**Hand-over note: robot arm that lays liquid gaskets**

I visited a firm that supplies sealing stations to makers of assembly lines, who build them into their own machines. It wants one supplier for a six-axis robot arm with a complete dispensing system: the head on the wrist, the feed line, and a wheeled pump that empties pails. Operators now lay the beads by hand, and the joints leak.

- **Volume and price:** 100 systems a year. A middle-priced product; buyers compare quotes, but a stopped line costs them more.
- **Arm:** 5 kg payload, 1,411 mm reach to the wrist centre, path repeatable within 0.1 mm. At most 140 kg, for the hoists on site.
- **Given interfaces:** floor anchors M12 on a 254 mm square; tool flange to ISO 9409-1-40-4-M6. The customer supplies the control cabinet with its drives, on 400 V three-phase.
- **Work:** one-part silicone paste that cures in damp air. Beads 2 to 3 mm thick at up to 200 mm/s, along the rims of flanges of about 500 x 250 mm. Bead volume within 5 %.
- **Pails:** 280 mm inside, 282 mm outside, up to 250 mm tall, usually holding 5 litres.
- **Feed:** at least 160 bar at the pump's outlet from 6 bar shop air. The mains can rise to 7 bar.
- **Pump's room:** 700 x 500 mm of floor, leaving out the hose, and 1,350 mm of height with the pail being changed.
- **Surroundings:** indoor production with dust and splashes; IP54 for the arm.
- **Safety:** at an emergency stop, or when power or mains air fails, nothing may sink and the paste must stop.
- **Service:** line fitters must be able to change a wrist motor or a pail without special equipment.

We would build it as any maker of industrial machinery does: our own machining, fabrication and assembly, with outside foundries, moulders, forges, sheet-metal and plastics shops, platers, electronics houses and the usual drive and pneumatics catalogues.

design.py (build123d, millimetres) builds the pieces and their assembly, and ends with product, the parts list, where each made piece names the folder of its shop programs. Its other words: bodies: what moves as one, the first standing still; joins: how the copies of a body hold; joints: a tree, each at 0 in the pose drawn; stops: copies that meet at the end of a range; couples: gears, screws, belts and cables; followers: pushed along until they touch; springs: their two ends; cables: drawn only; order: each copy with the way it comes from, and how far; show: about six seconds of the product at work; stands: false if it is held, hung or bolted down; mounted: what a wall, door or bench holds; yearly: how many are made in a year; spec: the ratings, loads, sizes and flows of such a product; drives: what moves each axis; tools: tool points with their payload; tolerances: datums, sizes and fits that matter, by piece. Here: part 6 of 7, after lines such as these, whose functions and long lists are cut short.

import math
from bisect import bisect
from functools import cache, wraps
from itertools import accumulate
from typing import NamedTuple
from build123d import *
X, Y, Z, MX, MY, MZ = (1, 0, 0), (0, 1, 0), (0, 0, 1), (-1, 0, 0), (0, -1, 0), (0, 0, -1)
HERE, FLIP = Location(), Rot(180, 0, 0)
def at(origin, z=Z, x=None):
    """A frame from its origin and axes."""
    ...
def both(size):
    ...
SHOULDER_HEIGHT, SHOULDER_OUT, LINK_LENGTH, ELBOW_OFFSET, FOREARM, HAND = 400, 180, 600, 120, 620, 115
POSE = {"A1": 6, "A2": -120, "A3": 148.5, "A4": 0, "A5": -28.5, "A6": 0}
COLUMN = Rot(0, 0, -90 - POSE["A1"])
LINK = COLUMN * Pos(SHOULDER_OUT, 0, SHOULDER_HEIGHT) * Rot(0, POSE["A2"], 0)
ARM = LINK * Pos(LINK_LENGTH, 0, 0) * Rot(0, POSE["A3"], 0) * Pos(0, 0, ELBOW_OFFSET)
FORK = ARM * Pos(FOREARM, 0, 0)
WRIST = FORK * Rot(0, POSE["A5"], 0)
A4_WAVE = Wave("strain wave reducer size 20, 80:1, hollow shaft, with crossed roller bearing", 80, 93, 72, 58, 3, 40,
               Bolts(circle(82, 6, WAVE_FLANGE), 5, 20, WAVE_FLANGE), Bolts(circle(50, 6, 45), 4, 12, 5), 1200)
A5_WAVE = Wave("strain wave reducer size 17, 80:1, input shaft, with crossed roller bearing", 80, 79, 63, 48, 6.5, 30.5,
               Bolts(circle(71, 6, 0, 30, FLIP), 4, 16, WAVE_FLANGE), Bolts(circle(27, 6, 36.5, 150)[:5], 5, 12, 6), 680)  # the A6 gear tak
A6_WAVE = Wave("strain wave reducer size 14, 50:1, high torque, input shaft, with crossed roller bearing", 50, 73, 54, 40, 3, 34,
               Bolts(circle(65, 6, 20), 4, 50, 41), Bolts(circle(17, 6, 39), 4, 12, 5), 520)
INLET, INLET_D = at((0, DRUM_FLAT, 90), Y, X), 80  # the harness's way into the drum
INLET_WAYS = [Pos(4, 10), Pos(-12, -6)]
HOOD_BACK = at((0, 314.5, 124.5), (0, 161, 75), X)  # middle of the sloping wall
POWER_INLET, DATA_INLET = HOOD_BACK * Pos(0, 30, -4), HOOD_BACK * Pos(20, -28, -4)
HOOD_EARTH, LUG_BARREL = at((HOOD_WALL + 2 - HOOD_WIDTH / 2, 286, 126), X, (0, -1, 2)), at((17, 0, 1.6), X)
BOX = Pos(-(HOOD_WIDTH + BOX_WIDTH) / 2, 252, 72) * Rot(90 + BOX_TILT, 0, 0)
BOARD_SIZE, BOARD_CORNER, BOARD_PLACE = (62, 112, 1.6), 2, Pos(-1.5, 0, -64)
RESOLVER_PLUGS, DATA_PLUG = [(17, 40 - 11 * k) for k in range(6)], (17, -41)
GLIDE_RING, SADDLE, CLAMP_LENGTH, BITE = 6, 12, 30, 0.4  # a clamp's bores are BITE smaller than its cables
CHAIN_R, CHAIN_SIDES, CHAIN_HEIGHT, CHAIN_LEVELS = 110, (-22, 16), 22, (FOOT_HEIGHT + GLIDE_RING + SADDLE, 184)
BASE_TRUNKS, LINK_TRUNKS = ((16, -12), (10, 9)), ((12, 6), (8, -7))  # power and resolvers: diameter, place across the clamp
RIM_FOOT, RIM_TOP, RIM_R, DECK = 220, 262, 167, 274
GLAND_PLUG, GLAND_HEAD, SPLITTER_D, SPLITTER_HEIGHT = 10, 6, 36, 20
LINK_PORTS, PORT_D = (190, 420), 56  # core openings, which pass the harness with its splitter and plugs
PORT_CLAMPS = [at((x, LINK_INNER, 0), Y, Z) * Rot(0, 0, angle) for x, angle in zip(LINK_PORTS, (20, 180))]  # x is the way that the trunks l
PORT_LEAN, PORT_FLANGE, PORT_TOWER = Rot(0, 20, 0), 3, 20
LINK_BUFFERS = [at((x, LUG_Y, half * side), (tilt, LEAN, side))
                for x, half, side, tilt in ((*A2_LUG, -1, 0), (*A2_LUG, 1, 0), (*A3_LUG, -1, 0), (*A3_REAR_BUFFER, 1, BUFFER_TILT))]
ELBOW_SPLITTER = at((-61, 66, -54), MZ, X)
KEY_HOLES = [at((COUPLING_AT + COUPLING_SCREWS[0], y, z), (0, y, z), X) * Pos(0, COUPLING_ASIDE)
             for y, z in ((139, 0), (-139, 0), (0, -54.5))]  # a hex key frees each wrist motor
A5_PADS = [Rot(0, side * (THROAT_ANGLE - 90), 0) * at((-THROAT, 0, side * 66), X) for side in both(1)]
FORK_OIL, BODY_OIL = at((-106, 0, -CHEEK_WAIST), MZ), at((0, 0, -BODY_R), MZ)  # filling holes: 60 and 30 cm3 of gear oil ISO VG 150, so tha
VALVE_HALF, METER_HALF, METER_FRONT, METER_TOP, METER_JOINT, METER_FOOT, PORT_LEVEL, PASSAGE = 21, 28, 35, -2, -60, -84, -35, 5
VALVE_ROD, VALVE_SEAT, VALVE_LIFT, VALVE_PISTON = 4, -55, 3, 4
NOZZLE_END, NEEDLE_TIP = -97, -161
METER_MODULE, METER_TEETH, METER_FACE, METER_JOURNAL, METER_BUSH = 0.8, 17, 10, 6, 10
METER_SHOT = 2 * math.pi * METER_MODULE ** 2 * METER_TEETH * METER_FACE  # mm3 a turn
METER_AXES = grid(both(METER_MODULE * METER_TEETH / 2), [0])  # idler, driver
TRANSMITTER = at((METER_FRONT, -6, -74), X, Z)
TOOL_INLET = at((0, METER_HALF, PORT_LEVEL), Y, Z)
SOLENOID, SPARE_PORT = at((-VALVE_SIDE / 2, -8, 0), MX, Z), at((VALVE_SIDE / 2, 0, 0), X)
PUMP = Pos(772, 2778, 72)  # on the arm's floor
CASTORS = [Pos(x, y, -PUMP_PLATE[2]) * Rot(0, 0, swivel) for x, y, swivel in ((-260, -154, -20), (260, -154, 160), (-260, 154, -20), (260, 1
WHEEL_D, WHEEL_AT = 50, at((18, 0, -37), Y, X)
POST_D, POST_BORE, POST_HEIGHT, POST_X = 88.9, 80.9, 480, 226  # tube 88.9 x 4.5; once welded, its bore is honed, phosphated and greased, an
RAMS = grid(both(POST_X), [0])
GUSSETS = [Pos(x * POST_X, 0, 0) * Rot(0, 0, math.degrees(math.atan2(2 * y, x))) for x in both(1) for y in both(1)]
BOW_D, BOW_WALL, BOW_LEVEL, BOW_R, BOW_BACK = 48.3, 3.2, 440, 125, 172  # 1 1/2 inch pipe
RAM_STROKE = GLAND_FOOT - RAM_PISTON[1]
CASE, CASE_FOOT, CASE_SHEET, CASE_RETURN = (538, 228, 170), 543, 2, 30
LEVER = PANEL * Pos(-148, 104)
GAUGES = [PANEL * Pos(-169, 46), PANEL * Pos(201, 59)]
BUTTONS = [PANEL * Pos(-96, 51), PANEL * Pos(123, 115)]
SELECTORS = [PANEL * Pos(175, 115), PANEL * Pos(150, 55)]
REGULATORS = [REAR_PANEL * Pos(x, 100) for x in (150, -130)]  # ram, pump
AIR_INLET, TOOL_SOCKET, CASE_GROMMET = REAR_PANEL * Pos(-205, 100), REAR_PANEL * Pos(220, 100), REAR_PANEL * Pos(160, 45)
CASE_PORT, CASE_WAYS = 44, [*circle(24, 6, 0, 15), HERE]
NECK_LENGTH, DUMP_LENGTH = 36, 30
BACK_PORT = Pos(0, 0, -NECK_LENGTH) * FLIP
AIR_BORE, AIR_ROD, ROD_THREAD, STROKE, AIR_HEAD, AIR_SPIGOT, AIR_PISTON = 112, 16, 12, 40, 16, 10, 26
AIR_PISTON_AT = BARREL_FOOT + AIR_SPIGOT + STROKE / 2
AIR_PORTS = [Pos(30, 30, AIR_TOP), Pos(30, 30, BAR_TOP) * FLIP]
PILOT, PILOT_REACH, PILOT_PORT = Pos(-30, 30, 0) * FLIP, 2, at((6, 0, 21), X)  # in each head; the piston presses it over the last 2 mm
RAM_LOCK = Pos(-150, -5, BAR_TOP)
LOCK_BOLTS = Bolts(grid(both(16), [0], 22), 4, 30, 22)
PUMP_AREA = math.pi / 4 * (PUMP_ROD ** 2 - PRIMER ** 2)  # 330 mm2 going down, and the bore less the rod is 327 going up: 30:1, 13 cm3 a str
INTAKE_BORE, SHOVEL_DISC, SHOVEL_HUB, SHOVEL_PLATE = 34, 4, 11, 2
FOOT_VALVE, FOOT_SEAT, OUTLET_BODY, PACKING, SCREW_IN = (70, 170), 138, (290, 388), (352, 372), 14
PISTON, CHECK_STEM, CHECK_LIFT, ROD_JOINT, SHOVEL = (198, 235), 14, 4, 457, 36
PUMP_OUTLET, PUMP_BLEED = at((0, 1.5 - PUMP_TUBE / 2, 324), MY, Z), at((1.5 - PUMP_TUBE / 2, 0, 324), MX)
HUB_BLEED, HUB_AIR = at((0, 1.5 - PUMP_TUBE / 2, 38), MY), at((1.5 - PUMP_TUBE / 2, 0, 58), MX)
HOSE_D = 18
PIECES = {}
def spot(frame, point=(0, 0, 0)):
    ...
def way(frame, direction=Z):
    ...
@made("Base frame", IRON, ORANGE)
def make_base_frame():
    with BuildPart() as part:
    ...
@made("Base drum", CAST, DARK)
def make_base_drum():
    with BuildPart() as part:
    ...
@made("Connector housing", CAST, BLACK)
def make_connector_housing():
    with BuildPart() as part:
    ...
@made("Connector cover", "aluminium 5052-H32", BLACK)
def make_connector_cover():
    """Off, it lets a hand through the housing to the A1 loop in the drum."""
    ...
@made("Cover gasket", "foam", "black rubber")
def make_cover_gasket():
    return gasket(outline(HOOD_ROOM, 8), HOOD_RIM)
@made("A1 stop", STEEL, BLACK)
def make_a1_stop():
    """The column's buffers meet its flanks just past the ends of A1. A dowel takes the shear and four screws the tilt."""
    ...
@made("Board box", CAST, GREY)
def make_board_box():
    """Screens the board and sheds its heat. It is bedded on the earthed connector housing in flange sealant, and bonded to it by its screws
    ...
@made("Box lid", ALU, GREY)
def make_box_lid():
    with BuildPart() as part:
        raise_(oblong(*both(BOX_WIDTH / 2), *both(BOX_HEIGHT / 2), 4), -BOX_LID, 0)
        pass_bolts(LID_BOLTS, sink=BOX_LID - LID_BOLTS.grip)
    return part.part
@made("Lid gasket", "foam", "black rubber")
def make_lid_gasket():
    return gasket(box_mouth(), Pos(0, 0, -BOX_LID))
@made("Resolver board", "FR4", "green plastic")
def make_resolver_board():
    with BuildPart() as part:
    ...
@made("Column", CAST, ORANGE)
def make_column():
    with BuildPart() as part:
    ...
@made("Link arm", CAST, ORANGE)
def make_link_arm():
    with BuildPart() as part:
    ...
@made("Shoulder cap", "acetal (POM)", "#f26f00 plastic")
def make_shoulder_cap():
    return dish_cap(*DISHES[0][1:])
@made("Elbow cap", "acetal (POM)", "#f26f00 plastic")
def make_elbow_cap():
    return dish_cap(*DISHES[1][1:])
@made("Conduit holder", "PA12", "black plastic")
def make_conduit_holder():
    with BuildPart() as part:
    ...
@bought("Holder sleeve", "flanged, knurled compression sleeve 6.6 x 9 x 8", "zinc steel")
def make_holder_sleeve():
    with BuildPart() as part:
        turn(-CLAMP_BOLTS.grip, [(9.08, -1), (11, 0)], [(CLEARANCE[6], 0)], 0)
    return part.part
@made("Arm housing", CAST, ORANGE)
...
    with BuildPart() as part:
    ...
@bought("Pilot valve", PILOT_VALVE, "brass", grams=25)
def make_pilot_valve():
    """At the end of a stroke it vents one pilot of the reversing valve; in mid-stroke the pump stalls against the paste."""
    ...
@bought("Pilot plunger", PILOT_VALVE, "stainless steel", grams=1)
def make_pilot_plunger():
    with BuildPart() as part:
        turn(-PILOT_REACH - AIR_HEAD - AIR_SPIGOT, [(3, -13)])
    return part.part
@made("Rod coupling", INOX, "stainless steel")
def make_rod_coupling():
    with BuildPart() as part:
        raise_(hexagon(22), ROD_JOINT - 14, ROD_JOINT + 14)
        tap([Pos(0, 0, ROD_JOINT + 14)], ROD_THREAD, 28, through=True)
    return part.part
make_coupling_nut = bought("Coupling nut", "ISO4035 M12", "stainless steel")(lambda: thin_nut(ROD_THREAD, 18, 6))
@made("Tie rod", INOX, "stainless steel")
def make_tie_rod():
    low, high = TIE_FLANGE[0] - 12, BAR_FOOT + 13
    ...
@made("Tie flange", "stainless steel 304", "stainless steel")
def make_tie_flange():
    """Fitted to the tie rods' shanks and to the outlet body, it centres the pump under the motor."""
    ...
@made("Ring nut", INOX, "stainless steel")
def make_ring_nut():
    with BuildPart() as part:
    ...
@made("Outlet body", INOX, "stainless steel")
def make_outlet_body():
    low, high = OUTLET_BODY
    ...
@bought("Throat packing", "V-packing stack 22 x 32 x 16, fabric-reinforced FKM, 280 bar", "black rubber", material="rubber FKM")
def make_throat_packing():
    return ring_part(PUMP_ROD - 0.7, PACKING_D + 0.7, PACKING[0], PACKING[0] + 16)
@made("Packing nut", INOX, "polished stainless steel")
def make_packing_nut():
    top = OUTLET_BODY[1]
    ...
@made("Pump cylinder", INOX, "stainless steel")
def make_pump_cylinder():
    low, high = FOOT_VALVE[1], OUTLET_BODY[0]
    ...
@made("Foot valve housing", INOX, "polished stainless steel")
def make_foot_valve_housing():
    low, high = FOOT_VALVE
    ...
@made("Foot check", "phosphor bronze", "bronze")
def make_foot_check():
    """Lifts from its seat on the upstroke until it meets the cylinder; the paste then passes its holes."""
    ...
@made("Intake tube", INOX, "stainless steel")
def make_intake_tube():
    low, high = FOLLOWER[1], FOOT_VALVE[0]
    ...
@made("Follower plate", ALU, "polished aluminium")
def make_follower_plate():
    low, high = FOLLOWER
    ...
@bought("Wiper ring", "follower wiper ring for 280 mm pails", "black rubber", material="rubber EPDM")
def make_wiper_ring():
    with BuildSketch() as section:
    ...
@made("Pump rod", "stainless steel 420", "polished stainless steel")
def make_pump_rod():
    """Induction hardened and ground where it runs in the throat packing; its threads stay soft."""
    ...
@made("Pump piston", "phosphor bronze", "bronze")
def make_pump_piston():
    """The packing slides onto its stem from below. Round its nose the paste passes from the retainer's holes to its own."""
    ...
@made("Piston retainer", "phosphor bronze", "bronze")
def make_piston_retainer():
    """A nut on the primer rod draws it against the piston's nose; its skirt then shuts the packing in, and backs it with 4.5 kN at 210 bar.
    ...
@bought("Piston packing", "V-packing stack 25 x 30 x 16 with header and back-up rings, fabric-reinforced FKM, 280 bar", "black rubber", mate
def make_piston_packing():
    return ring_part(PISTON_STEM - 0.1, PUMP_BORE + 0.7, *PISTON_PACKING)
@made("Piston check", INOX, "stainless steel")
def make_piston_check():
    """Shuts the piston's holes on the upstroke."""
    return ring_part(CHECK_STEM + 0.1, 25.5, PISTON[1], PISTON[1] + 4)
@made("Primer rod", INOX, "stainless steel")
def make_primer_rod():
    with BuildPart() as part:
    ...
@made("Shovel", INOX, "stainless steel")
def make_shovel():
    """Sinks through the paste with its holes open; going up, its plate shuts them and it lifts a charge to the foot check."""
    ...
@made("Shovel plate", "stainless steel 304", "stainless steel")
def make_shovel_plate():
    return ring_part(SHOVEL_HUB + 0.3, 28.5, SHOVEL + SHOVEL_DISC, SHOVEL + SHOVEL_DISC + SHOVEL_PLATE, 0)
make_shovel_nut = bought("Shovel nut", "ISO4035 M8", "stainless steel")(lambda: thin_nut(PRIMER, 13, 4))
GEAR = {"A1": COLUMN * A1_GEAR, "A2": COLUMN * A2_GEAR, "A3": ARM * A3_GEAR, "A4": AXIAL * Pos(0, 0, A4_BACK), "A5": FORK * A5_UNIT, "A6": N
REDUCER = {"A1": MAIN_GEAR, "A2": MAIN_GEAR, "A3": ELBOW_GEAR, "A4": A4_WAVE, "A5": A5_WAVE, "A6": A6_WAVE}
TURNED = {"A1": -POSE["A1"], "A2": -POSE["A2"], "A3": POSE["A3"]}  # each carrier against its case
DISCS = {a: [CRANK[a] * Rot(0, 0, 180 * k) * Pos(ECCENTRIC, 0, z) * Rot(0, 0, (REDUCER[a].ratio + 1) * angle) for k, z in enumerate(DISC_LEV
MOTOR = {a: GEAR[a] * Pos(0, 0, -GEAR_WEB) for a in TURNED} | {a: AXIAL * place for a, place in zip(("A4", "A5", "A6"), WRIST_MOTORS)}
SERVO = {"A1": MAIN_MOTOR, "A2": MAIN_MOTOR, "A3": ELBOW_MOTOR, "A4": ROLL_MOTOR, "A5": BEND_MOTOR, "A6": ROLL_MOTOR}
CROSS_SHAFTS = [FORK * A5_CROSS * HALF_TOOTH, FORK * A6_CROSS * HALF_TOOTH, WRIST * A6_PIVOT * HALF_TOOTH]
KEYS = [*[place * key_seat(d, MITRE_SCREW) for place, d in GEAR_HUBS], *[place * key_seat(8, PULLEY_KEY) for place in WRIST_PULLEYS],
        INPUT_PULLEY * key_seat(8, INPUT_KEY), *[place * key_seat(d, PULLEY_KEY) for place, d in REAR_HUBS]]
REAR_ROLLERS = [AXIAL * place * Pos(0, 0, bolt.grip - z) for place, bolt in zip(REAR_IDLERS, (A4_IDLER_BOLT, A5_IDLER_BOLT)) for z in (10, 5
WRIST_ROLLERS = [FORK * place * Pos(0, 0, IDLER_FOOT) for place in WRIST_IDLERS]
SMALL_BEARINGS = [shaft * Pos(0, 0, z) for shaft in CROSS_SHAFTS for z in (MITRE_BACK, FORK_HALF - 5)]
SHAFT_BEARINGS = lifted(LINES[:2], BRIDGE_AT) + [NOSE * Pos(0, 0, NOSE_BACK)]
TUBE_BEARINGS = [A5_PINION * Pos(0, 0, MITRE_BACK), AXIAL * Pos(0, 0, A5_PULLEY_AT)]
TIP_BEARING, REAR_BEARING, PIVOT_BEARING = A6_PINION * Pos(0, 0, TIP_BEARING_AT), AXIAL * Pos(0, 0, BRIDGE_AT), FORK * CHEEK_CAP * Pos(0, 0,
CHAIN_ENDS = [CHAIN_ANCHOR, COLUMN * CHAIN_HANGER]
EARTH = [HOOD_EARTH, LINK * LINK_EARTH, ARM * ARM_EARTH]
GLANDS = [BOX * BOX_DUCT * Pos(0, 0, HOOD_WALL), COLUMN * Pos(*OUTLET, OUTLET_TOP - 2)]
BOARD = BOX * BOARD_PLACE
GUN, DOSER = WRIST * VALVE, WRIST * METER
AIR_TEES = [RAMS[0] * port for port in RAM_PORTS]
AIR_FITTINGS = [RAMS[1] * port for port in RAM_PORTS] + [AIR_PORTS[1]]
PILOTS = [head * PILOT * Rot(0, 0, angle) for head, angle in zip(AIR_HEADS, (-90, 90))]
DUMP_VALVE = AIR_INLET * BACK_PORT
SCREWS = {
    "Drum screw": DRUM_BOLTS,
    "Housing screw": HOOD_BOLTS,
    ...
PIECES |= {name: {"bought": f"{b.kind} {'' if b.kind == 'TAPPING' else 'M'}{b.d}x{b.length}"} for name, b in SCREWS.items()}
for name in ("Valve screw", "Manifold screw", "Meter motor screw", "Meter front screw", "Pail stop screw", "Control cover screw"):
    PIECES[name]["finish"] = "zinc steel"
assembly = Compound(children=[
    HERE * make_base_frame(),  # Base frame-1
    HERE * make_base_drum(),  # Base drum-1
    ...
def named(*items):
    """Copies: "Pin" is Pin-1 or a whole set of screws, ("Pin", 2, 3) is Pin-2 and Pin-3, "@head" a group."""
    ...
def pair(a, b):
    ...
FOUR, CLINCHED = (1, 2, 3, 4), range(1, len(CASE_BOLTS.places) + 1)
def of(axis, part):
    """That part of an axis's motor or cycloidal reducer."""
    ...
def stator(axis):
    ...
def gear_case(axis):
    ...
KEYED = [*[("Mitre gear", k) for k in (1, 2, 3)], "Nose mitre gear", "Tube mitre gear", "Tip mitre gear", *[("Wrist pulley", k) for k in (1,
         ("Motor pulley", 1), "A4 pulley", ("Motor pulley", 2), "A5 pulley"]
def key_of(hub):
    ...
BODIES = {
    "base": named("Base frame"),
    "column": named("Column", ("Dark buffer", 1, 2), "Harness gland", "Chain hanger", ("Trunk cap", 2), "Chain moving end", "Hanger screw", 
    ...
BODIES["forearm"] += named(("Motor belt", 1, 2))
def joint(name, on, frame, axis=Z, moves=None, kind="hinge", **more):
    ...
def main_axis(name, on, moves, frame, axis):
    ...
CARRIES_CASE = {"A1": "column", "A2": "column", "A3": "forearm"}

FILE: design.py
JOINTS = [
    main_axis("A1", "base", "column", Pos(0, 0, RIM_FOOT), MZ),
    main_axis("A2", "column", "link arm", GEAR["A2"] * Pos(0, 0, 45), MZ),
    main_axis("A3", "link arm", "forearm", GEAR["A3"] * Pos(0, 0, 40), MZ),
    main_axis("A4", "forearm", "fork", GEAR["A4"] * Pos(0, 0, 30), Z),
    main_axis("A5", "fork", "wrist", FORK, Y),
    main_axis("A6", "wrist", "tool", GEAR["A6"] * Pos(0, 0, 25), Z),
    *[joint(f"{a} rotor", body, GEAR[a]) for a, body in CARRIES_CASE.items()],
    *[joint(f"{a} disc {k + 1}", f"{a} rotor", disc) for a in TURNED for k, disc in enumerate(DISCS[a])],
    joint("A4 tube", "forearm", REAR_BEARING),
    joint("A4 rotor", "forearm", SHAFT_BEARINGS[0]),
    joint("A5 input", "fork", GEAR["A5"]),
    joint("A5 cross shaft", "fork", SMALL_BEARINGS[0], MZ),
    joint("A5 tube", "fork", TUBE_BEARINGS[0], MZ),
    joint("A5 rotor", "forearm", SHAFT_BEARINGS[1]),
    joint("A6 input", "wrist", SHAFT_BEARINGS[2]),
    joint("A6 pivot shaft", "wrist", SMALL_BEARINGS[4]),
    joint("A6 cross shaft", "fork", SMALL_BEARINGS[2]),
    joint("A6 rotor", "fork", TIP_BEARING, MZ),
    *[joint(f"rear idler {k + 1}", "forearm", place) for k, place in enumerate(REAR_ROLLERS)],
    *[joint(f"wrist idler {k + 1}", "fork", place) for k, place in enumerate(WRIST_ROLLERS)],
    joint("valve", "tool", GUN, kind="slide", range=[0, VALVE_LIFT]),
    joint("meter", "tool", DOSER * METER_AXES[1] * Pos(0, 0, PORT_LEVEL)),
    joint("meter idler", "tool", DOSER * METER_AXES[0] * Pos(0, 0, METER_JOINT + METER_FACE)),
    joint("ram", "base", PUMP * RAMS[0] * Pos(0, 0, POST_HEIGHT), kind="slide", range=[0, RAM_STROKE]),
    joint("pump", "ram", PUMP * Pos(0, 0, AIR_PISTON_AT), kind="slide", range=list(both(STROKE / 2))),
    joint("foot check", "ram", PUMP * Pos(0, 0, FOOT_SEAT), kind="slide", range=[0, CHECK_LIFT], holds_by="load"),
    joint("piston check", "pump", PUMP * Pos(0, 0, PISTON[1]), kind="slide", range=[0, CHECK_LIFT], holds_by="load"),
    joint("shovel plate", "pump", PUMP * Pos(0, 0, SHOVEL + SHOVEL_DISC), kind="slide", range=[0, CHECK_LIFT], holds_by="load"),
    *[joint(f"pilot {k + 1}", "ram", PUMP * place * Pos(0, 0, -AIR_HEAD), kind="slide", range=[0, PILOT_REACH + 0.3]) for k, place in enumerate(PILOTS)],
    joint("ram lever", "ram", PUMP * LEVER, range=[-30, 30], holds_by=pair("Ram valve", "Ram lever")),
    *[joint(f"button {k + 1}", "ram", PUMP * place, MZ, kind="slide", range=[0, 3]) for k, place in enumerate(BUTTONS)],
    *[joint(f"castor {k + 1}", "base", PUMP * place) for k, place in enumerate(CASTORS)],
    *[joint(f"castor wheel {k + 1}", f"castor {k + 1}", PUMP * place * WHEEL_AT) for k, place in enumerate(CASTORS)],
]


def couple(follows, drive, a, b, **more):
    return {"follows": follows, "drive": drive, "between": pair(a, b), **more}


SENSE = {"A1": -1, "A2": -1, "A3": 1}  # of the carrier in its case, as the axis counts up
# A4 also turns the A5 and A6 shafts, and A5 the A6 shaft; the controller adds those shares, and the couples leave them out
COUPLES = [
    *[couple(f"{a} rotor", a, of(a, "gear eccentric"), of(a, "gear carrier" if a == "A2" else "gear case"), ratio=-sense * REDUCER[a].ratio, unit=True) for a, sense in SENSE.items()],
    *[couple(f"{a} disc {k}", f"{a} rotor", (of(a, "gear disc")[0], of(a, "gear disc")[k]), of(a, "gear eccentric"), ratio=-1 - 1 / REDUCER[a].ratio, unit=True) for a in SENSE for k in (1, 2)],
    couple("A4 tube", "A4", "A4 wave generator", "A4 flexspline", ratio=-A4_WAVE.ratio, unit=True),
    couple("A4 rotor", "A4 tube", "Motor pulley", "A4 pulley", belt="Motor belt-1"),
    couple("A5 input", "A5", "A5 wave generator", "A5 flexspline", ratio=-A5_WAVE.ratio, unit=True),
    couple("A5 cross shaft", "A5 input", "Wrist pulley", "Input pulley", belt="A5 belt-1"),
    couple("A5 tube", "A5 cross shaft", "Tube mitre gear", "Mitre gear", ratio=-1),
    couple("A5 rotor", "A5 tube", ("Motor pulley", 2), "A5 pulley", belt="Motor belt-2"),
    couple("A6 input", "A6", "A6 wave generator", "A6 flexspline", ratio=-A6_WAVE.ratio, unit=True),
    couple("A6 pivot shaft", "A6 input", ("Mitre gear", 3), "Nose mitre gear", ratio=-1),
    couple("A6 cross shaft", "A6 pivot shaft", ("Wrist pulley", 2), ("Wrist pulley", 3), belt="A6 belt-1"),
    couple("A6 rotor", "A6 cross shaft", "Tip mitre gear", ("Mitre gear", 2), ratio=1),
    couple("meter idler", "meter", "Meter idler gear", "Meter drive gear", ratio=-1),
]

SEATS = {"688": [("Bevel cartridge", "Cross shaft")] * 2 + [(("Bevel cartridge", 2), ("Cross shaft", 2))] * 2 + [("Trunnion", ("Cross shaft", 3))] * 2,
         "608": [("Bearing bridge", "Pulley shaft"), ("Bearing bridge", ("Pulley shaft", 2)), ("Wrist nose", "A6 wave generator")],
         "626": [("Wrist fork", "A6 shaft")], "6802": [("Roll flange", "A5 tube"), ("A4 pulley", "A5 tube")],
         "6804": [("Bearing bridge", "A4 tube")], "6805": [("Bearing cap", "Trunnion")]}  # housing, shaft
ROD_SET = ("seal", "bush", "wiper")
PRESSED = [((f"{ring} ring {size}", k + 1), mate) for size, seats in SEATS.items() for k, mates in enumerate(seats) for ring, mate in zip(("Outer", "Inner"), mates)] + [
    *[(f"{end} ring", other) for end in ("Shoulder", "Elbow") for other in (f"{end} cap", "Link arm")],
    *[(("Key plug", k), "Arm housing") for k in (1, 2, 3)], *[(("Meter dowel", k), "Meter body") for k in FOUR],
    ("Inlet grommet", "Connector housing"), ("Inlet grommet", "Base drum"), ("Case grommet", "Control tray"),
    ("Box gland", "Connector housing"), ("Box gland", "Board box"), ("Harness gland", "Column"),
    *[((name, k + 1), mate) for name, mates in (
        ("Shear dowel", ["Base frame", "Base frame", "Base drum"]), ("Housing dowel", ["Arm housing", "Roll flange"]), ("Meter bush", ["Meter body"] * 2 + ["Meter foot"] * 2),
        ("Inner ring 6801", ["A4 tensioner"] * 2 + ["A5 tensioner"] * 2), ("Inner ring 6901", ["Wrist tensioner", ("Wrist tensioner", 2)]),
        ("Cross shaft seal", ["Bevel cartridge", ("Bevel cartridge", 2), "Trunnion"]), ("Shaft seal", ["A5 tube", "Wrist nose"])) for k, mate in enumerate(mates)],
    ("Tube seal", "Roll flange"), ("Sealing cap", "Wrist fork"), ("Valve seat", "Seat block"),
    ("Plate dowel", "Arm housing"), (("Plate dowel", 2), "Arm housing"), ("Flange dowel", "Tool flange"),
    *[(("Shaft bush", k), "A5 tube") for k in (1, 2)], ("Valve seal", "Valve body"), (("Valve seal", 2), "Valve cylinder"), ("Meter seal", "Meter body"),
    *[((f"Ram {part}", k), ("Ram gland", k)) for part in ROD_SET for k in (1, 2)], *[(f"Air {part}", "Lower air head") for part in ROD_SET],
    *[(("Holder sleeve", k), "Conduit holder") for k in (1, 2)], *[(("Clinch nut", k), "Control tray") for k in CLINCHED]]
WELDED = [(("Ram post", k), other) for k in (1, 2) for other in ("Pump plate", ("Bow half", k), ("Gusset", 2 * k - 1), ("Gusset", 2 * k))] + [
    (("Gusset", k), "Pump plate") for k in FOUR] + [("Bow half", ("Bow half", 2))]  # MAG welds; those round the posts' feet are airtight
BONDED = [("A5 buffer", "Wrist fork"), (("A5 buffer", 2), "Wrist fork"), ("Steady bush", "A5 tube"), ("Cover gasket", "Connector housing"), ("Lid gasket", "Board box")]


def put(frame, direction, travel, *items):
    return {"put": named(*items), "from": way(frame, direction), "travel": travel}


def fasten(name, *numbers):
    """One step for screws that go in the same way."""
    bolts = SCREWS[name]
    return put(bolts.places[numbers[0] - 1 if numbers else 0], Z, bolts.length + 2, (name, *numbers))


def group(name, first, *steps):
    return {"group": name, "steps": [{"put": named(*first) if isinstance(first, list) else named(first)}, *steps]}


def ringed(piece, frame, direction, travel, leading, *trailing):
    """A piece gets its seals over its leading and trailing end, and then goes in."""
    name = f"{named(piece)[0]} with seals"
    return [group(name, piece, put(frame, -Vector(direction), 60, leading), *[put(frame, direction, 20, ring) for ring in trailing]), put(frame, direction, travel, f"@{name}")]


def bearing(size, k=1):
    return (f"Inner ring {size}", k), (f"Outer ring {size}", k)


def fit_reducer(a):
    return [put(GEAR[a], Z, 120, *gear_case(a), of(a, "gear carrier"), of(a, "gear eccentric"), of(a, "gear disc")), fasten(f"{a} case screw")]


def fit_motor(a):
    return [put(MOTOR[a], MZ, 260 if a in TURNED else 40, *stator(a), of(a, "motor rotor")), fasten(f"{a} motor screw")]


def wave_unit(a):
    return [f"{a} {part}" for part in ("circular spline", "flexspline", "wave generator")]


def lay_key(hub):
    return put(KEYS[KEYED.index(hub)], Z, 6, key_of(hub))


def shaft_group(name, sleeve, k, *last):
    shaft = CROSS_SHAFTS[k - 1]
    return group(name, sleeve, put(shaft, MZ, 15, *bearing("688", 2 * k - 1)), put(shaft, Z, 15, ("Cross shaft seal", k)), put(shaft, Z, 60, ("Cross shaft", k)),
                 put(shaft, Z, 25, *bearing("688", 2 * k)), lay_key(("Mitre gear", k)), put(shaft, MZ, 25, ("Mitre gear", k)), fasten("Gear set screw", k),
                 lay_key(("Wrist pulley", k)), *last)


def tensioner(piece, frame, size, *rings):
    """An eccentric gets its bearings, and is then laid on the belt's back."""
    name = f"{named(piece)[0]} with bearings"
    return [group(name, piece, *[put(frame, Z, 15, *bearing(size, k)) for k in rings]), put(frame, Z, 60, f"@{name}")]


def belt_set(name, frame, direction, travel, belt, *pulleys):
    """Both pulleys are laid in the belt and slid on together."""
    return [group(name, list(pulleys), put(frame, direction, 20, belt)), put(frame, direction, travel, f"@{name}")]


ARM_ORDER = [
    group("drum", "Base drum", put(HERE, Y, 30, ("Shear dowel", 3)), put(HERE, Y, 30, "A1 stop"), fasten("A1 stop screw"), put(HERE, Y, 60, "Connector housing"), fasten("Housing screw")),
    # The harness's lower ends go down through the column with bare crimp contacts, and are laid in the cable chain and clamped to the hanger.
    group("column", "Column", *fit_reducer("A1"), put(COLUMN, MY, 20, "Dark buffer"), put(COLUMN, Y, 20, ("Dark buffer", 2)), put(HERE, Z, 20, "Harness gland"),
          put(HERE, MZ, 90, "Chain hanger"), put(HERE, MZ, 20, ("Trunk cap", 2)), put(HERE, MZ, 30, "Chain moving end"), fasten("Hanger screw")),
    # While the column hangs over the drum, the chain's other end is anchored and the trunks are led out through the inlet.
    group("stand", "Base frame", put(HERE, Z, 30, ("Shear dowel", 1, 2)), put(HERE, Z, 170, "Glide ring"), put(HERE, Z, 220, "@drum"), fasten("Drum screw"),
          put(HERE, Z, 200, "Chain anchor"), put(HERE, Z, 200, "Trunk cap"), put(HERE, Z, 200, "Chain fixed end"), fasten("Anchor screw"),
          put(HERE, Z, 100, "@column"), fasten("A1 output screw")),  # on trestles, since the last screws go in from below
    {"put": ["@stand"]}, *fit_motor("A1"), *fit_reducer("A2"), *fit_motor("A2"),
    group("link", "Link arm", *[put(LINK * place, Z, 20, ("Pale buffer", k + 1)) for k, place in enumerate(LINK_BUFFERS)],
          put(LINK, MY, 20, "Conduit holder"), put(LINK, MY, 20, ("Holder sleeve", 1, 2)), fasten("Holder screw")),
    put(LINK, MY, 60, "@link"), fasten("A2 output screw"), *ringed("Shoulder cap", LINK, MY, 80, "Shoulder ring"),
    group("elbow", "Arm housing", *fit_reducer("A3"), *fit_motor("A3"), put(ARM, MX, 20, ("Plate dowel", 1, 2)), put(ARM, X, 20, "Housing dowel")),
    put(LINK, Y, 80, "@elbow"), fasten("A3 output screw"), *ringed("Elbow cap", LINK, MY, 80, "Elbow ring"),
    # The splitter goes up through the link's ports, whose collars are then closed round the trunks and screwed down.
    *[step for k, place in enumerate(PORT_CLAMPS, 1) for step in (
        group(f"collar {k}", ("Port clamp", k), put(LINK * place, Y, 20, ("Port cap", k)), fasten("Pinch screw", 2 * k - 1, 2 * k)), put(LINK, Y, 20, f"@collar {k}"))],
    fasten("Port clamp screw"), put(LINK, Y, 10, ("Earth lug", 2)), fasten("Earth screw", 2),
    put(ARM, MZ, 12, "Harness splitter", ("Earth lug", 3)), fasten("Splitter screw"), fasten("Earth screw", 3),
    group("box", "Board box", put(BOX, Z, 90, "Resolver board"), fasten("Board screw")),
    put(HERE, MX, 30, "@box"), fasten("Box screw"), put(HERE, X, 160, "Box gland"), put(BOX, Z, 10, "Lid gasket"), put(BOX, Z, 10, "Box lid"), fasten("Lid screw"),
    {"put": named("Inlet grommet"), "path": [[0, 30, 0], [130, 0, 0]]}, put(HERE, X, 160, "Earth lug"), fasten("Earth screw", 1),
    put(HOOD_BACK, Z, 30, "Motor socket", "Data socket"), fasten("Socket screw"),
    put(HERE, X, 20, "Cover gasket"), put(HERE, X, 20, "Connector cover"), fasten("Connector cover screw"),
    group("A5 tube", "A5 tube", put(ARM, MX, 280, "Steady bush"), put(ARM, MX, 20, "Shaft bush"), put(ARM, X, 20, ("Shaft bush", 2)), put(ARM, X, 20, "Shaft seal")),
    group("A4 pulley", "A4 pulley", put(ARM, MX, 20, *bearing("6802", 2))),
    group("input stage", "Bearing bridge", put(ARM, MX, 20, *bearing("6804")), put(ARM, MX, 20, *bearing("608", 1)), put(ARM, MX, 20, *bearing("608", 2)),
          put(ARM, X, 50, "A4 tube"), put(ARM, X, 80, ("Pulley shaft", 1, 2)), lay_key(("Motor pulley", 1)), lay_key("A4 pulley"),
          *belt_set("A4 belt set", ARM, MX, 70, "Motor belt", "Motor pulley", "@A4 pulley"), fasten("Pulley set screw", 1, 2), put(ARM, X, 500, "@A5 tube"),
          lay_key(("Motor pulley", 2)), lay_key("A5 pulley"), *belt_set("A5 belt set", ARM, MX, 50, ("Motor belt", 2), ("Motor pulley", 2), "A5 pulley"),
          fasten("Pulley set screw", 3, 4), *tensioner("A4 tensioner", REAR_ROLLERS[0], "6801", 1, 2), fasten("A4 tensioner screw"),
          *tensioner("A5 tensioner", REAR_ROLLERS[2], "6801", 3, 4), fasten("A5 tensioner screw"), put(ARM, X, 560, "A6 shaft"),
          put(ARM, MX, 25, ("Coupling", 1, 2), "Bellows coupling"), put(ARM, MX, 80, ("Bridge post", 1, 2)), fasten("Bridge screw"),
          put(ARM, MX, 30, "Motor plate"), fasten("Post screw"), *fit_motor("A6"), fasten("Coupling screw", 5, 6),
          *fit_motor("A4"), fasten("Coupling screw", 1, 2), *fit_motor("A5"), fasten("Coupling screw", 3, 4)),
    put(ARM, MX, 640, "@input stage"), fasten("Plate screw"), *[put(ARM * hole, Z, 14, ("Key plug", k + 1)) for k, hole in enumerate(KEY_HOLES)],
    put(ARM, X, 190, "Wrist housing"), fasten("Wrist housing screw"), put(ARM, X, 160, *wave_unit("A4")), fasten("A4 case screw"),
    put(ARM, X, 110, "Roll flange"), fasten("A4 output screw"), put(ARM, X, 100, "Tube seal", "Fork ring", ("Housing dowel", 2)), put(ARM, X, 100, *bearing("6802")),
    lay_key("Tube mitre gear"), put(ARM, X, 90, "Tube mitre gear"), fasten("Gear set screw", 5),
    lay_key("Tip mitre gear"), put(ARM, X, 45, "Tip mitre gear"), fasten("Gear set screw", 6), put(ARM, X, 30, "Pinion spacer"),
    put(FORK, X, 100, "Wrist fork"), fasten("Fork screw"), put(FORK, X, 150, *bearing("626")), put(FORK, X, 150, "Nut M5"),
    put(FORK, X, 150, "Bearing retainer"), put(FORK, X, 120, "Sealing cap"),
    *[put(FORK * pad, Z, 10, ("A5 buffer", k + 1)) for k, pad in enumerate(A5_PADS)],
    put(FORK, X, 110, "Wrist body"), put(FORK, MY, 40, *wave_unit("A5")), fasten("A5 case screw"), fasten("A5 output screw"),
    shaft_group("trunnion", "Trunnion", 3), put(FORK, Y, 60, "@trunnion"), fasten("Trunnion screw"),
    group("bearing cap", "Bearing cap", put(FORK, MY, 20, *bearing("6805"))), put(FORK, Y, 40, "@bearing cap"), fasten("Bearing cap screw"),
    group("nose", "Wrist nose", put(WRIST, MX, 20, ("Shaft seal", 2)), put(WRIST, MX, 20, *bearing("608", 3)), put(WRIST, X, 70, *wave_unit("A6")),
          put(WRIST, MX, 35, "Nose spacer"), lay_key("Nose mitre gear"), put(WRIST, MX, 25, "Nose mitre gear"), fasten("Gear set screw", 4)),
    put(WRIST, X, 50, "@nose"), put(WRIST, X, 40, "Nose cap"), fasten("A6 case screw"),
    put(WRIST, X, 20, "Tool flange"), fasten("A6 output screw"), put(WRIST, X, 20, "Flange dowel"),
    shaft_group("A5 cartridge", "Bevel cartridge", 1, put(FORK, Y, 40, "Cartridge ring")), put(FORK, MY, 60, "@A5 cartridge"), fasten("Cartridge screw", 1, 2, 3),
    shaft_group("A6 cartridge", ("Bevel cartridge", 2), 2, put(FORK, MY, 40, ("Cartridge ring", 2))), put(FORK, Y, 60, "@A6 cartridge"), fasten("Cartridge screw", 4, 5, 6),
    put(FORK * FORK_OIL, Z, 12, "Oil plug"), put(WRIST * BODY_OIL, Z, 12, ("Oil plug", 2)),
    lay_key("Input pulley"), put(FORK, MY, 25, "Wrist pulley", "Input pulley"), put(FORK, Y, 25, ("Wrist pulley", 2, 3)),
    *[put(place, Z, 12, ("Wrist pulley set screw", k + 1)) for k, place in enumerate(SCREWS["Wrist pulley set screw"].places)],
    put(FORK, MY, 20, "A5 belt"), put(FORK, Y, 20, "A6 belt"),
    *[step for k in (1, 2) for step in (*tensioner(("Wrist tensioner", k), WRIST_ROLLERS[k - 1], "6901", k), fasten("Wrist tensioner screw", k))],
    put(FORK, MY, 30, "Cheek cover"), fasten("Cheek cover screw", *FOUR), put(FORK, Y, 30, ("Cheek cover", 2)), fasten("Cheek cover screw", 5, 6, 7, 8),
]
TOOL_ORDER = [
    put(WRIST, X, 20, "Tool bracket"), fasten("Tool screw"),
    group("valve", "Valve body", put(GUN, Z, 20, "Valve seal"), put(GUN, Z, 15, "Valve gland"),
          group("seat", "Seat block", put(GUN, Z, 15, "Valve seat", "Seat ring")), put(GUN, MZ, 20, "@seat"), fasten("Seat screw"),
          group("air end", "Valve cylinder", put(GUN, Z, 60, ("Valve seal", 2)), put(GUN, MX, 15, "Solenoid valve"), put(GUN, X, 15, "Port plug")),
          put(GUN, Z, 40, "@air end"), group("valve piston", "Valve piston", put(GUN, MZ, 10, "Valve ring", "Valve rod")), put(GUN, Z, 110, "@valve piston"),
          put(GUN, Z, 50, "Valve spring"), put(GUN, Z, 20, "Valve cap"), fasten("Valve screw"), *ringed("Nozzle", GUN, MZ, 15, ("Port ring", 3)), put(GUN, MZ, 15, "Needle")),
    group("meter foot", "Meter foot", put(GUN, Z, 15, ("Meter bush", 3, 4), "Meter ring")),
    group("dispenser", "Meter body", put(GUN, MZ, 30, ("Meter bush", 1, 2)), put(GUN, MZ, 80, "Meter drive gear"), put(GUN, MZ, 30, "Meter idler gear"),
          put(GUN, MZ, 15, ("Meter dowel", 1, 2)), put(GUN, MX, 15, ("Meter dowel", 3, 4)), put(GUN, MZ, 20, "@meter foot"), fasten("Meter screw"),
          put(GUN, Z, 25, "Meter seal"), put(GUN, Z, 25, "Seal washer"), put(GUN, Z, 25, "Meter motor", "Meter motor shaft"), fasten("Meter motor screw"),
          put(GUN, X, 20, "Transmitter nipple"), put(GUN, X, 20, "Pressure transmitter"), put(GUN, Y, 40, "Bypass valve"), put(GUN, Y, 20, "Tool hose end"),
          group("manifold", "Manifold", put(GUN, MY, 10, "Port ring"), put(GUN, Y, 10, ("Port ring", 2))), put(GUN, MY, 20, "@manifold"),
          put(GUN, MY, 20, "@valve"), fasten("Manifold screw"), fasten("Meter front screw")),
    put(WRIST, X, 40, "@dispenser"), fasten("Bracket screw"),
]
PUMP_ORDER = [
    group("pump frame", "Pump plate", put(PUMP, Z, 20, ("Ram post", 1, 2)), put(PUMP, Y, 40, "Bow half"), put(PUMP, Y, 60, ("Bow half", 2)),
          *[put(place, X, 20, ("Gusset", k + 1)) for k, place in enumerate(GUSSETS)],
          *[put(PUMP, MZ, 30, ("Castor stem", k), ("Castor fork", k), ("Castor wheel", k)) for k in FOUR], put(PUMP, Z, 20, ("Nut M10", *FOUR)),
          put(PUMP, Z, 20, ("Pail stop", 1, 2)), fasten("Pail stop screw")),
    put(PUMP, Z, 50, "@pump frame"),

    *[step for k in (1, 2) for step in (
        group(f"ram {k}", ("Ram piston", k), put(PUMP, MZ, 25, ("Ram ring", k)), *ringed(("Ram rod", k), PUMP, Z, 70, ("Rod ring", k))), put(PUMP, Z, 500, f"@ram {k}"),
        group(f"gland {k}", ("Ram gland", k), put(PUMP, MZ, 50, ("Ram seal", k), ("Gland ring", k)), put(PUMP, MZ, 40, ("Ram bush", k)),
              put(PUMP, Z, 10, ("Ram wiper", k))), put(PUMP, Z, 100, f"@gland {k}"))],
    put(PUMP, Y, 15, ("Air tee", 1, 2), ("Air fitting", 1, 2)),
    group("pump piston", "Pump piston", put(PUMP, MZ, 35, "Piston packing"), put(PUMP, MZ, 20, "Piston retainer")),
    group("primer", "Primer rod", put(PUMP, Z, 30, ("Nut M8", 5))),
    group("pump rod", "Pump rod", put(PUMP, MZ, 30, "Piston check"), put(PUMP, MZ, 25, "@pump piston"), put(PUMP, MZ, 20, "@primer")),
    group("follower", "Follower plate", put(PUMP, MZ, 25, "Wiper ring")),
    group("lower pump", "Outlet body", put(PUMP, Z, 40, "Tie flange"), put(PUMP, Z, 20, "Ring nut"), put(PUMP, MZ, 190, "@pump rod"), put(PUMP, Z, 120, "Throat packing"),
          put(PUMP, Z, 100, "Packing nut"), *ringed("Pump cylinder", PUMP, MZ, 290, "Joint ring", ("Joint ring", 2)),
          put(PUMP, MZ, 140, "Foot check"), put(PUMP, MZ, 160, "Foot valve housing"),
          put(PUMP, MZ, 30, "Shovel nut"), put(PUMP, MZ, 25, "Shovel plate"), put(PUMP, MZ, 25, "Shovel"), put(PUMP, MZ, 20, ("Nut M8", 4)),
          *ringed("Intake tube", PUMP, MZ, 70, ("Joint ring", 3), ("Joint ring", 4)), put(PUMP, MZ, 25, "@follower"),
          put(PUMP, MX, 15, "Bleed valve", "Follower check valve"), put(PUMP, X, 15, "Hub plug"),
          put(PUMP, MY, 15, ("Bleed valve", 2), "Pump hose end"), put(PUMP, Z, 25, "Rod coupling")),
    group("lower head", "Lower air head", put(PUMP, Z, 15, "Air ring"), put(PUMP, MZ, 35, "Air seal"), put(PUMP, MZ, 30, "Air bush"), put(PUMP, MZ, 10, "Air wiper"),
          put(PUMP, MZ, 15, ("Air fitting", 3)), put(PUMP, MZ, 35, "Pilot valve", "Pilot plunger")),
    group("air piston", "Air piston", put(PUMP, Z, 20, ("Air ring", 3)), put(PUMP, MZ, 30, "Air rod")),
    group("upper head", "Upper air head", put(PUMP, MZ, 15, ("Air ring", 2)), put(PUMP, Z, 15, "Reversing valve"), put(PUMP, Z, 35, ("Pilot valve", 2), ("Pilot plunger", 2))),
    group("tray", "Control tray", put(PUMP, MZ, 10, ("Clinch nut", *CLINCHED))),
    group("pump head", "Crossbar", put(PUMP, Z, 25, "@lower head"), put(PUMP, Z, 150, "@air piston"), put(PUMP, Z, 70, "Air barrel"), put(PUMP, Z, 25, "@upper head"),
          fasten("Air motor screw"), put(PUMP, MZ, 180, "@tray"), fasten("Tray screw"), put(PUMP, MZ, 25, ("Tie rod", 1, 2, 3)),
          put(PUMP, MZ, 130, "Coupling nut"), put(PUMP, MZ, 130, "@lower pump"), put(PUMP, MZ, 15, ("Nut M8", 1, 2, 3)),
          put(PUMP, MY, 50, "Ram valve", "Ram lever"), *[put(PUMP, MY, 50, ("Button valve", k), ("Red button", k)) for k in (1, 2)],
          put(PUMP, MY, 50, ("Pressure gauge", 1, 2), ("Selector valve", 1, 2)), put(PUMP, Y, 45, ("Panel nut", *range(1, 8))),
          put(PUMP, Y, 55, ("Air regulator", 1, 2), "Air inlet", "Tool socket", "Case grommet"), put(PUMP, MY, 48, ("Panel nut", 8, 9, 10, 11)),
          put(PUMP, MY, 15, "Dump valve"), put(PUMP, Z, 160, "Ram lock"), fasten("Ram lock screw")),
    put(PUMP, Z, 560, "@pump head"), fasten("Ram screw"), put(PUMP, Z, 190, "Control cover"), fasten("Control cover screw"),
]


# ---------------------------------------------------------------- cables, hose and air tubes
def leaves(body, frame, point=(0, 0, 0), direction=Z):
    return [(body, Vector(spot(frame, point)), Vector(way(frame, direction)))]


def enters(body, frame, point=(0, 0, 0)):
    return leaves(body, frame, point, MZ)


def via(body, frame, *points):
    return [(body, Vector(spot(frame, point)), None) for point in points]


def cable(d, *legs, finish="black rubber"):
    """Where a point has no direction of its own, the cable halves the angle there."""
    run, through = [station for leg in legs for station in leg], []
    for k, (body, point, direction) in enumerate(run):
        if direction is None:
            direction = (point - run[k - 1][1]).normalized() + (run[k + 1][1] - point).normalized()
        through.append([body, [round(v, 1) for v in point], [round(v, 3) for v in direction.normalized()]])
    return {"d": d, "finish": finish, "through": through}


def about_a1(radius, angle, z):
    return spot(Rot(0, 0, angle), (radius, 0, z))


A1_FOLD = 268  # where the chain leaves the glide ring; the fold travels half as far as the column


def a1_loop(across, inset=0):
    """From the anchor along the glide ring, up through the fold and back to the hanger."""
    (low, high), radius = CHAIN_LEVELS, CHAIN_R + across
    bend = (high - low) / 2
    fold = [about_a1(radius, A1_FOLD + math.degrees(bend * math.sin(t) / CHAIN_R), low + bend * (1 - math.cos(t))) for t in (k * math.pi / 4 for k in range(5))]
    return (leaves("base", CHAIN_ENDS[0], (across, CLAMP_LENGTH / 2 + inset, 0), Y) + via("base", HERE, *[about_a1(radius, A1_FOLD - angle, low) for angle in (60, 35, 10)])
            + via("column", HERE, *fold[1:4], *[about_a1(radius, A1_FOLD - angle, high) for angle in (10, 35, 60)])
            + leaves("column", CHAIN_ENDS[1], (across, -CLAMP_LENGTH / 2 - inset, 0), Y))


def base_trunk(k, start, end):
    """Through the inlet's grommet to the anchor, in the cable chain to the hanger, and up into the column's gland."""
    d, across = BASE_TRUNKS[k]
    return cable(d, start, enters("base", INLET * INLET_WAYS[k], (0, 0, 8)), enters("base", INLET * INLET_WAYS[k], (0, 0, -10)),
                 leaves("base", CHAIN_ENDS[0], (across, -CLAMP_LENGTH / 2, 0), Y), a1_loop(across),
                 leaves("column", CHAIN_ENDS[1], (across, CLAMP_LENGTH / 2, 0), Y), leaves("column", GLANDS[1], (*end, -34)), leaves("column", GLANDS[1], (*end, -GLAND_PLUG)))


A2_LOOP = [(-150, -66, 396), (-284, -14, 470), (-214, -44, 570)]  # long enough to lie over the shoulder at the end of A2


def link_trunk(d, side):
    """From the column's gland in a slack loop to the link's lower collar, along its hollow, and from the upper collar round the back of the elbow to the splitter."""
    (low, high), (lower, upper) = LINK_PORTS, [LINK * place * PORT_LEAN for place in PORT_CLAMPS]
    return cable(d, leaves("column", GLANDS[1], (side, -9, GLAND_HEAD)), via("column", COLUMN * Pos(0, side, 0), *A2_LOOP),
                 via("link arm", LINK, (230 - side, -66, 120)), *[enters("link arm", lower, (side, 0, z)) for z in (PORT_TOWER + 4, -8)],
                 via("link arm", LINK, (low + 45, -186, side - 14), (high - 45, -186, 14 - side)), *[leaves("link arm", upper, (side, 0, z)) for z in (-8, PORT_TOWER + 4)],
                 via("forearm", ARM, (-60, -90 - side, -280), (-100, 20 - 2 * side, -190)),
                 enters("forearm", ARM * ELBOW_SPLITTER, (-11, side, SPLITTER_HEIGHT)))


def motor_cables(axis):
    """Power with brake, and resolver."""
    sockets = [MOTOR[axis] * socket for socket in SERVO[axis].sockets]
    if axis in COLUMN_BRANCHES:
        return [cable(d, leaves("column", GLANDS[1], (x, 8, GLAND_HEAD)), via("column", COLUMN, *points), enters("column", socket))
                for d, (x, *points), socket in zip((8, 5), COLUMN_BRANCHES[axis], sockets)]
    return [cable(d, leaves("forearm", ARM * ELBOW_SPLITTER * Rot(0, 0, angle), (SPLITTER_D / 2, 0, level), X), via("forearm", ARM, *points), enters("forearm", socket))
            for d, level, (angle, *points), socket in zip((6, 4), (8, 16), ELBOW_BRANCHES[axis], sockets)]


COLUMN_BRANCHES = {"A1": [(3, (-104, -62, 370), (-106, -14, 408)), (11, (-92, -72, 390), (-100, -14, 444))],
                   "A2": [(-6, (-120, -44, 340), (-104, 62, 362), (-10, 122, 394)), (-14, (-136, -44, 326), (-118, 76, 346), (-10, 156, 392))]}  # place on the gland, way
ELBOW_BRANCHES = {"A3": [(240, (-84, 112, -78), (-80, 106, -114)), (270, (-72, 132, -84), (-74, 139, -114))],
                  "A4": [(120, (-130, -30, -66), (-198, -82, -66)), (135, (-150, -26, -78), (-236, -82, -64))],
                  "A5": [(200, (-182, 92, -66)), (215, (-150, 104, -76), (-216, 96, -66))],
                  "A6": [(160, (-198, 8, -66)), (175, (-170, 40, -76), (-236, 8, -64))]}  # angle on the splitter, way
EARTH_GREEN = "#7a9a20 plastic"
ARM_CABLES = [
    base_trunk(0, enters("base", POWER_INLET, (8, 0, -14)), (-5, 5)),
    base_trunk(1, leaves("base", GLANDS[0], (0, 0, GLAND_HEAD)), (6, -6)),
    cable(CHAIN_HEIGHT, a1_loop(sum(CHAIN_SIDES) / 2, 8.5), finish="black plastic"),  # the cable chain's links, with both trunks inside
    cable(6, enters("base", DATA_INLET, (0, 0, -14)), via("base", HERE, (-6, 266, 122)), enters("base", GLANDS[0], (-10, 0, GLAND_HEAD))),
    *[cable(3, enters("base", GLANDS[0], (0, -y / 3.4, -GLAND_PLUG)), enters("base", BOARD, (x, y, BOARD_SIZE[2]))) for x, y in [*RESOLVER_PLUGS, DATA_PLUG]],
    link_trunk(12, 6), link_trunk(8, -7),
    cable(3.5, enters("base", POWER_INLET, (-34, -10, -14)), via("base", HERE, (-30, 284, 122), (-32, 268, 156), (-50, 262, 168)), enters("base", EARTH[0] * LUG_BARREL), finish=EARTH_GREEN),
    cable(3.5, leaves("column", GLANDS[1], (-14, -3, GLAND_HEAD)), via("column", COLUMN * Pos(0, 16, 0), *A2_LOOP), via("link arm", LINK, (244, -90, 110)),
          enters("link arm", EARTH[1] * LUG_BARREL), finish=EARTH_GREEN),
    cable(3.5, leaves("forearm", ARM * ELBOW_SPLITTER * Rot(0, 0, 185), (SPLITTER_D / 2, 0, 6), X), via("forearm", ARM, (-114, 46, -60)),
          enters("forearm", EARTH[2] * LUG_BARREL), finish=EARTH_GREEN),
    *[lead for axis in MOTOR for lead in motor_cables(axis)],
]

HOSE_WAY = [(898, 2625, 335), (969, 2633, 269), (1071, 2734, 211), (1177, 2841, 154), (1248, 2848, 104), (1313, 2808, 70), (1356, 2738, 69),
            (1357, 2652, 90), (1212, 2284, 186), (1024, 1853, 319), (826, 1414, 457), (631, 978, 593), (435, 541, 730), (243, 110, 866)]  # a bight by the pump gives slack for the arm's whole reach
HOSE_ARCH = [(123, -200, 982), (64, -380, 1029), (20, -540, 1012), (6, -628, 918)]
HOSE_ENDS = PUMP * PUMP_OUTLET * PUMP_KNEE * Pos(0, 0, PUMP_TAIL), DOSER * TOOL_INLET * TOOL_KNEE * Pos(0, 0, TOOL_TAIL)


def along_hose(way_beside=HERE, arch_beside=HERE):
    return via("base", way_beside, *HOSE_WAY) + via("forearm", arch_beside, *HOSE_ARCH[:2]) + via("tool", arch_beside, *HOSE_ARCH[2:])


def port(control, k=None):
    """One of three push-in ports on the back of a panel control, or its only one."""
    return PUMP * control * (HERE if k is None else Rot(0, 0, 120 * k) * Pos(0, 5.5, 0)) * BACK_PORT


def tube(start, end, *legs, on=("ram", "ram"), d=6):
    return cable(d, leaves(on[0], start), *legs, enters(on[1], end), finish="clear")


def in_case(*points):
    return via("ram", PUMP * Pos(0, 0, CASE_FOOT), *points)


def out_of_case(k):
    """Through the rear grommet and down."""
    x, y, _ = spot(CASE_WAYS[k])
    return leaves("ram", PUMP * CASE_GROMMET, (x, y, -1)) + leaves("ram", PUMP * CASE_GROMMET, (x, -40, 34 + y), MY)


def mouth(fitting):
    return PUMP * fitting * Pos(0, 0, FITTING)


REVERSER, METER_HEAD = PUMP * AIR_PORTS[0], DOSER * METER_AXES[1] * Pos(0, 0, METER_TOP)
AIR_SUPPLY = AIR_INLET * Pos(0, 0, -DUMP_LENGTH)  # behind the dump valve
LOCK_INLETS, LOCK_OUTLETS = [[PUMP * RAM_LOCK * at((x, y, z), out) for x in both(6)] for y, z, out in ((-6, LOCK_BOLTS.grip, Z), (15, 14, Y))]
AIR_TUBES = [
    tube(port(AIR_SUPPLY, 1), port(REGULATORS[1], 2), in_case((168, 18, 97))),
    tube(port(AIR_SUPPLY, 0), port(REGULATORS[0], 0), in_case((120, -8, 146), (0, -8, 146), (-90, -8, 146))),
    tube(port(REGULATORS[0], 1), port(LEVER, 0)),
    tube(port(REGULATORS[0], 2), port(GAUGES[0], 0)),
    tube(port(GAUGES[0], 2), port(BUTTONS[0], 1), in_case((-132, -42, 40))),
    tube(port(REGULATORS[1], 0), port(SELECTORS[0], 0)),
    tube(port(REGULATORS[1], 1), port(GAUGES[1], 0), in_case((150, 10, 76))),
    tube(port(AIR_SUPPLY, 2), port(SELECTORS[1], 1), in_case((196, 0, 74))),
    tube(port(GAUGES[1], 2), port(BUTTONS[1], 2), in_case((168, -30, 82))),
    tube(port(SELECTORS[0], 2), port(BUTTONS[1], 1), in_case((149, -44, 104))),
    tube(port(BUTTONS[1], 0), REVERSER * at((10, -6, 13), X), in_case((96, 8, 128))),
    tube(REVERSER * at((-60, 10, 13), Y), mouth(AIR_FITTINGS[2]), in_case((-70, 78, 142), (-112, 40, 90), (-140, 44, 58)), out_of_case(2),
         in_case((-110, 112, -32), (14, 78, -30))),
    tube(port(BUTTONS[0], 0), mouth(HUB_AIR), out_of_case(3), via("ram", PUMP, (-50, 104, 500), (22, 64, 400), (16, 46, 130), (-52, 30, 62))),
    tube(REVERSER * at((-45, -22, 21), MY), PUMP * PILOTS[1] * PILOT_PORT, d=4),
    tube(REVERSER * at((-40, 10, 21), Y), PUMP * PILOTS[0] * PILOT_PORT, in_case((-50, 92, 152), (-108, 70, 120), (-132, 34, 70), (-156, 56, 46)), out_of_case(6),
         in_case((-110, 124, -24), (-44, 84, -14)), d=4),
    *[tube(port(LEVER, k + 1), inlet) for k, inlet in enumerate(LOCK_INLETS)],
    tube(LOCK_OUTLETS[0], mouth(AIR_TEES[0]), out_of_case(4), via("ram", PUMP, (-165, 108, 470)),
         via("base", PUMP, (-160, 108, 150), (-165, 140, 110), (-160, 170, 150), (-150, 160, 350), (-165, 125, 385), (-185, 90, 350), (-205, 96, 60)), on=("ram", "base")),
    tube(LOCK_OUTLETS[1], mouth(AIR_TEES[1]), out_of_case(5), via("ram", PUMP, (-140, 116, 470)),
         via("base", PUMP, (-130, 120, 270), (-150, 96, 230), (-170, 72, 270), (-178, 72, 450), (-200, 92, 490)), on=("ram", "base")),
    *[tube(PUMP * tee * TEE_BRANCH, mouth(fitting), via("base", PUMP, *points), on=("base", "base")) for tee, fitting, points in
      zip(AIR_TEES, AIR_FITTINGS, ([(-184, 90, 8), (-170, 176, 4), (0, 178, 4), (170, 176, 4)], [(-150, 140, 470), (0, BOW_BACK, 468), (170, 150, 470)]))],
]
TOOL_LINES = [
    cable(4, leaves("ram", port(TOOL_SOCKET, 0)), in_case((-212, 54, 128), (-170, 100, 150), (0, 102, 138), (150, 96, 134)), enters("ram", PUMP * DUMP_VALVE * at((10, -32, 15), X))),
    cable(HOSE_D, leaves("ram", HOSE_ENDS[0]), along_hose(), enters("tool", HOSE_ENDS[1])),
    cable(6, leaves("ram", port(TOOL_SOCKET)), in_case((-205, 36, 78), (-178, 56, 52)), out_of_case(0), via("ram", PUMP, (-110, 90, 530), (0, 56, 520), (28, 44, 340), (46, -84, 338)),
          along_hose(Pos(4, 7, -10), Pos(10, 16, -2)), via("tool", DOSER, (-12, 63, 70)), enters("tool", METER_HEAD * at((-16, METER_HALF, 44), Y))),
    cable(4, leaves("ram", port(SELECTORS[1], 0)), in_case((84, 30, 52), (0, 70, 52), (-110, 62, 50)), out_of_case(1),
          via("ram", PUMP, (-110, 100, 530), (4, 64, 520), (34, 52, 340), (52, -80, 342)), along_hose(Pos(7, 12, -9), Pos(14, 22, 2)),
          via("tool", DOSER, (-20, 62, 70), (-30, 30, 48)), enters("tool", GUN * SOLENOID * at((36, 6, 6), Y)), finish="#6f9fd8 plastic"),
    cable(3, leaves("tool", METER_HEAD * at((-METER_HALF, -14, 42), MX)), enters("tool", GUN * SOLENOID * at((37, 6, 13), Y))),
    cable(4, leaves("tool", METER_HEAD * at((-18, METER_HALF, 12), Y)), via("tool", DOSER, (-18, 40, -14), (-6, 36, -68)), enters("tool", DOSER * TRANSMITTER * at((0, -17.5, 44), MY))),
]


GASKET, GASKET_MIDDLE, GASKET_CORNER = (520, 280), (0, -900, 260), 70


def reach(x, y, z):
    """Axis values that bring the needle's tip to that point, with the tool upright and its heading kept."""
    centre = Vector(x, y, z) + WRIST.position - Vector(spot(GUN, (0, 0, NEEDLE_TIP)))
    out, up, lever = math.hypot(centre.X, centre.Y) - SHOULDER_OUT, centre.Z - SHOULDER_HEIGHT, math.hypot(FOREARM, ELBOW_OFFSET)
    bend = math.acos((out ** 2 + up ** 2 - LINK_LENGTH ** 2 - lever ** 2) / (2 * LINK_LENGTH * lever))
    a1 = math.atan2(-centre.X, -centre.Y)
    a2 = -math.atan2(up, out) - math.atan2(lever * math.sin(bend), LINK_LENGTH + lever * math.cos(bend))
    a3 = bend + math.atan2(ELBOW_OFFSET, FOREARM)
    hand = (Rot(0, 0, -90 - math.degrees(a1)) * Rot(0, math.degrees(a2 + a3), 0)).inverse() * WRIST
    ahead, left, above = (way(hand, axis) for axis in (X, Y, Z))
    angles = a1, a2, a3, math.atan2(-ahead[1], ahead[2]), -math.acos(ahead[0]), math.atan2(-left[0], -above[0])
    return {axis: round(math.degrees(angle) - POSE[axis], 1) for axis, angle in zip(POSE, angles)}


def gasket_show():
    (w, h), (x, y, z) = [size / 2 for size in GASKET], GASKET_MIDDLE
    half = [(0, h), (w - GASKET_CORNER, h), (w, h - GASKET_CORNER), (w, GASKET_CORNER - h), (w - GASKET_CORNER, -h)]
    bead = [reach(x + side * u, y + side * v, z) for side in (1, -1) for u, v in half]
    steps = [{"move": bead[0], "seconds": 1}, {"move": {"valve": VALVE_LIFT}, "seconds": 0.1}]
    for k, pose in enumerate(bead[1:] + bead[:1], 1):
        travel = k * METER_SHOT / PUMP_AREA
        rising = travel < STROKE / 2
        feed = {"meter": -360 * k, "pump": round(min(travel, STROKE - travel), 1), "foot check": CHECK_LIFT * rising}
        feed |= dict.fromkeys(("piston check", "shovel plate"), CHECK_LIFT * (not rising))
        steps.append({"move": pose | feed, "seconds": 0.4, "steady": True})
    return steps + [{"move": {"valve": 0, "piston check": 0, "shovel plate": 0}, "seconds": 0.1}, {"move": dict.fromkeys(POSE, 0), "seconds": 1}]


TORQUE = {"A1": (550, 1400), "A2": (550, 1400), "A3": (225, 580), "A4": (34, 74), "A5": (22, 43), "A6": (7, 23)}  # rated, peak; N m

product = {
    "name": "Six-axis robot arm with gasket dispensing system",
    "yearly": 100,

    "pieces": PIECES,
    "bodies": BODIES,
    "joins": [[*pair(a, b), "press"] for a, b in PRESSED] + [[*pair(a, b), "weld"] for a, b in WELDED] + [[*pair(a, b), "glue"] for a, b in BONDED],
    "joints": JOINTS,
    "couples": COUPLES,
    "stops": [{"joint": name, "at": value, "between": pair(a, b)} for name, value, a, b in (
        ("valve", 0, "Valve rod", "Valve seat"), ("valve", VALVE_LIFT, "Valve piston", "Valve cap"),
        ("ram", 0, "Ram rod", "Pump plate"), ("ram", RAM_STROKE, "Ram piston", "Ram gland"),
        ("pump", -STROKE / 2, "Air piston", "Lower air head"), ("pump", STROKE / 2, "Air piston", "Upper air head"),
        ("foot check", 0, "Foot check", "Foot valve housing"), ("foot check", CHECK_LIFT, "Foot check", "Pump cylinder"),
        ("piston check", 0, "Piston check", "Pump piston"), ("piston check", CHECK_LIFT, "Piston check", "Pump rod"),
        ("shovel plate", 0, "Shovel plate", "Shovel"), ("shovel plate", CHECK_LIFT, "Shovel plate", "Shovel nut"))],
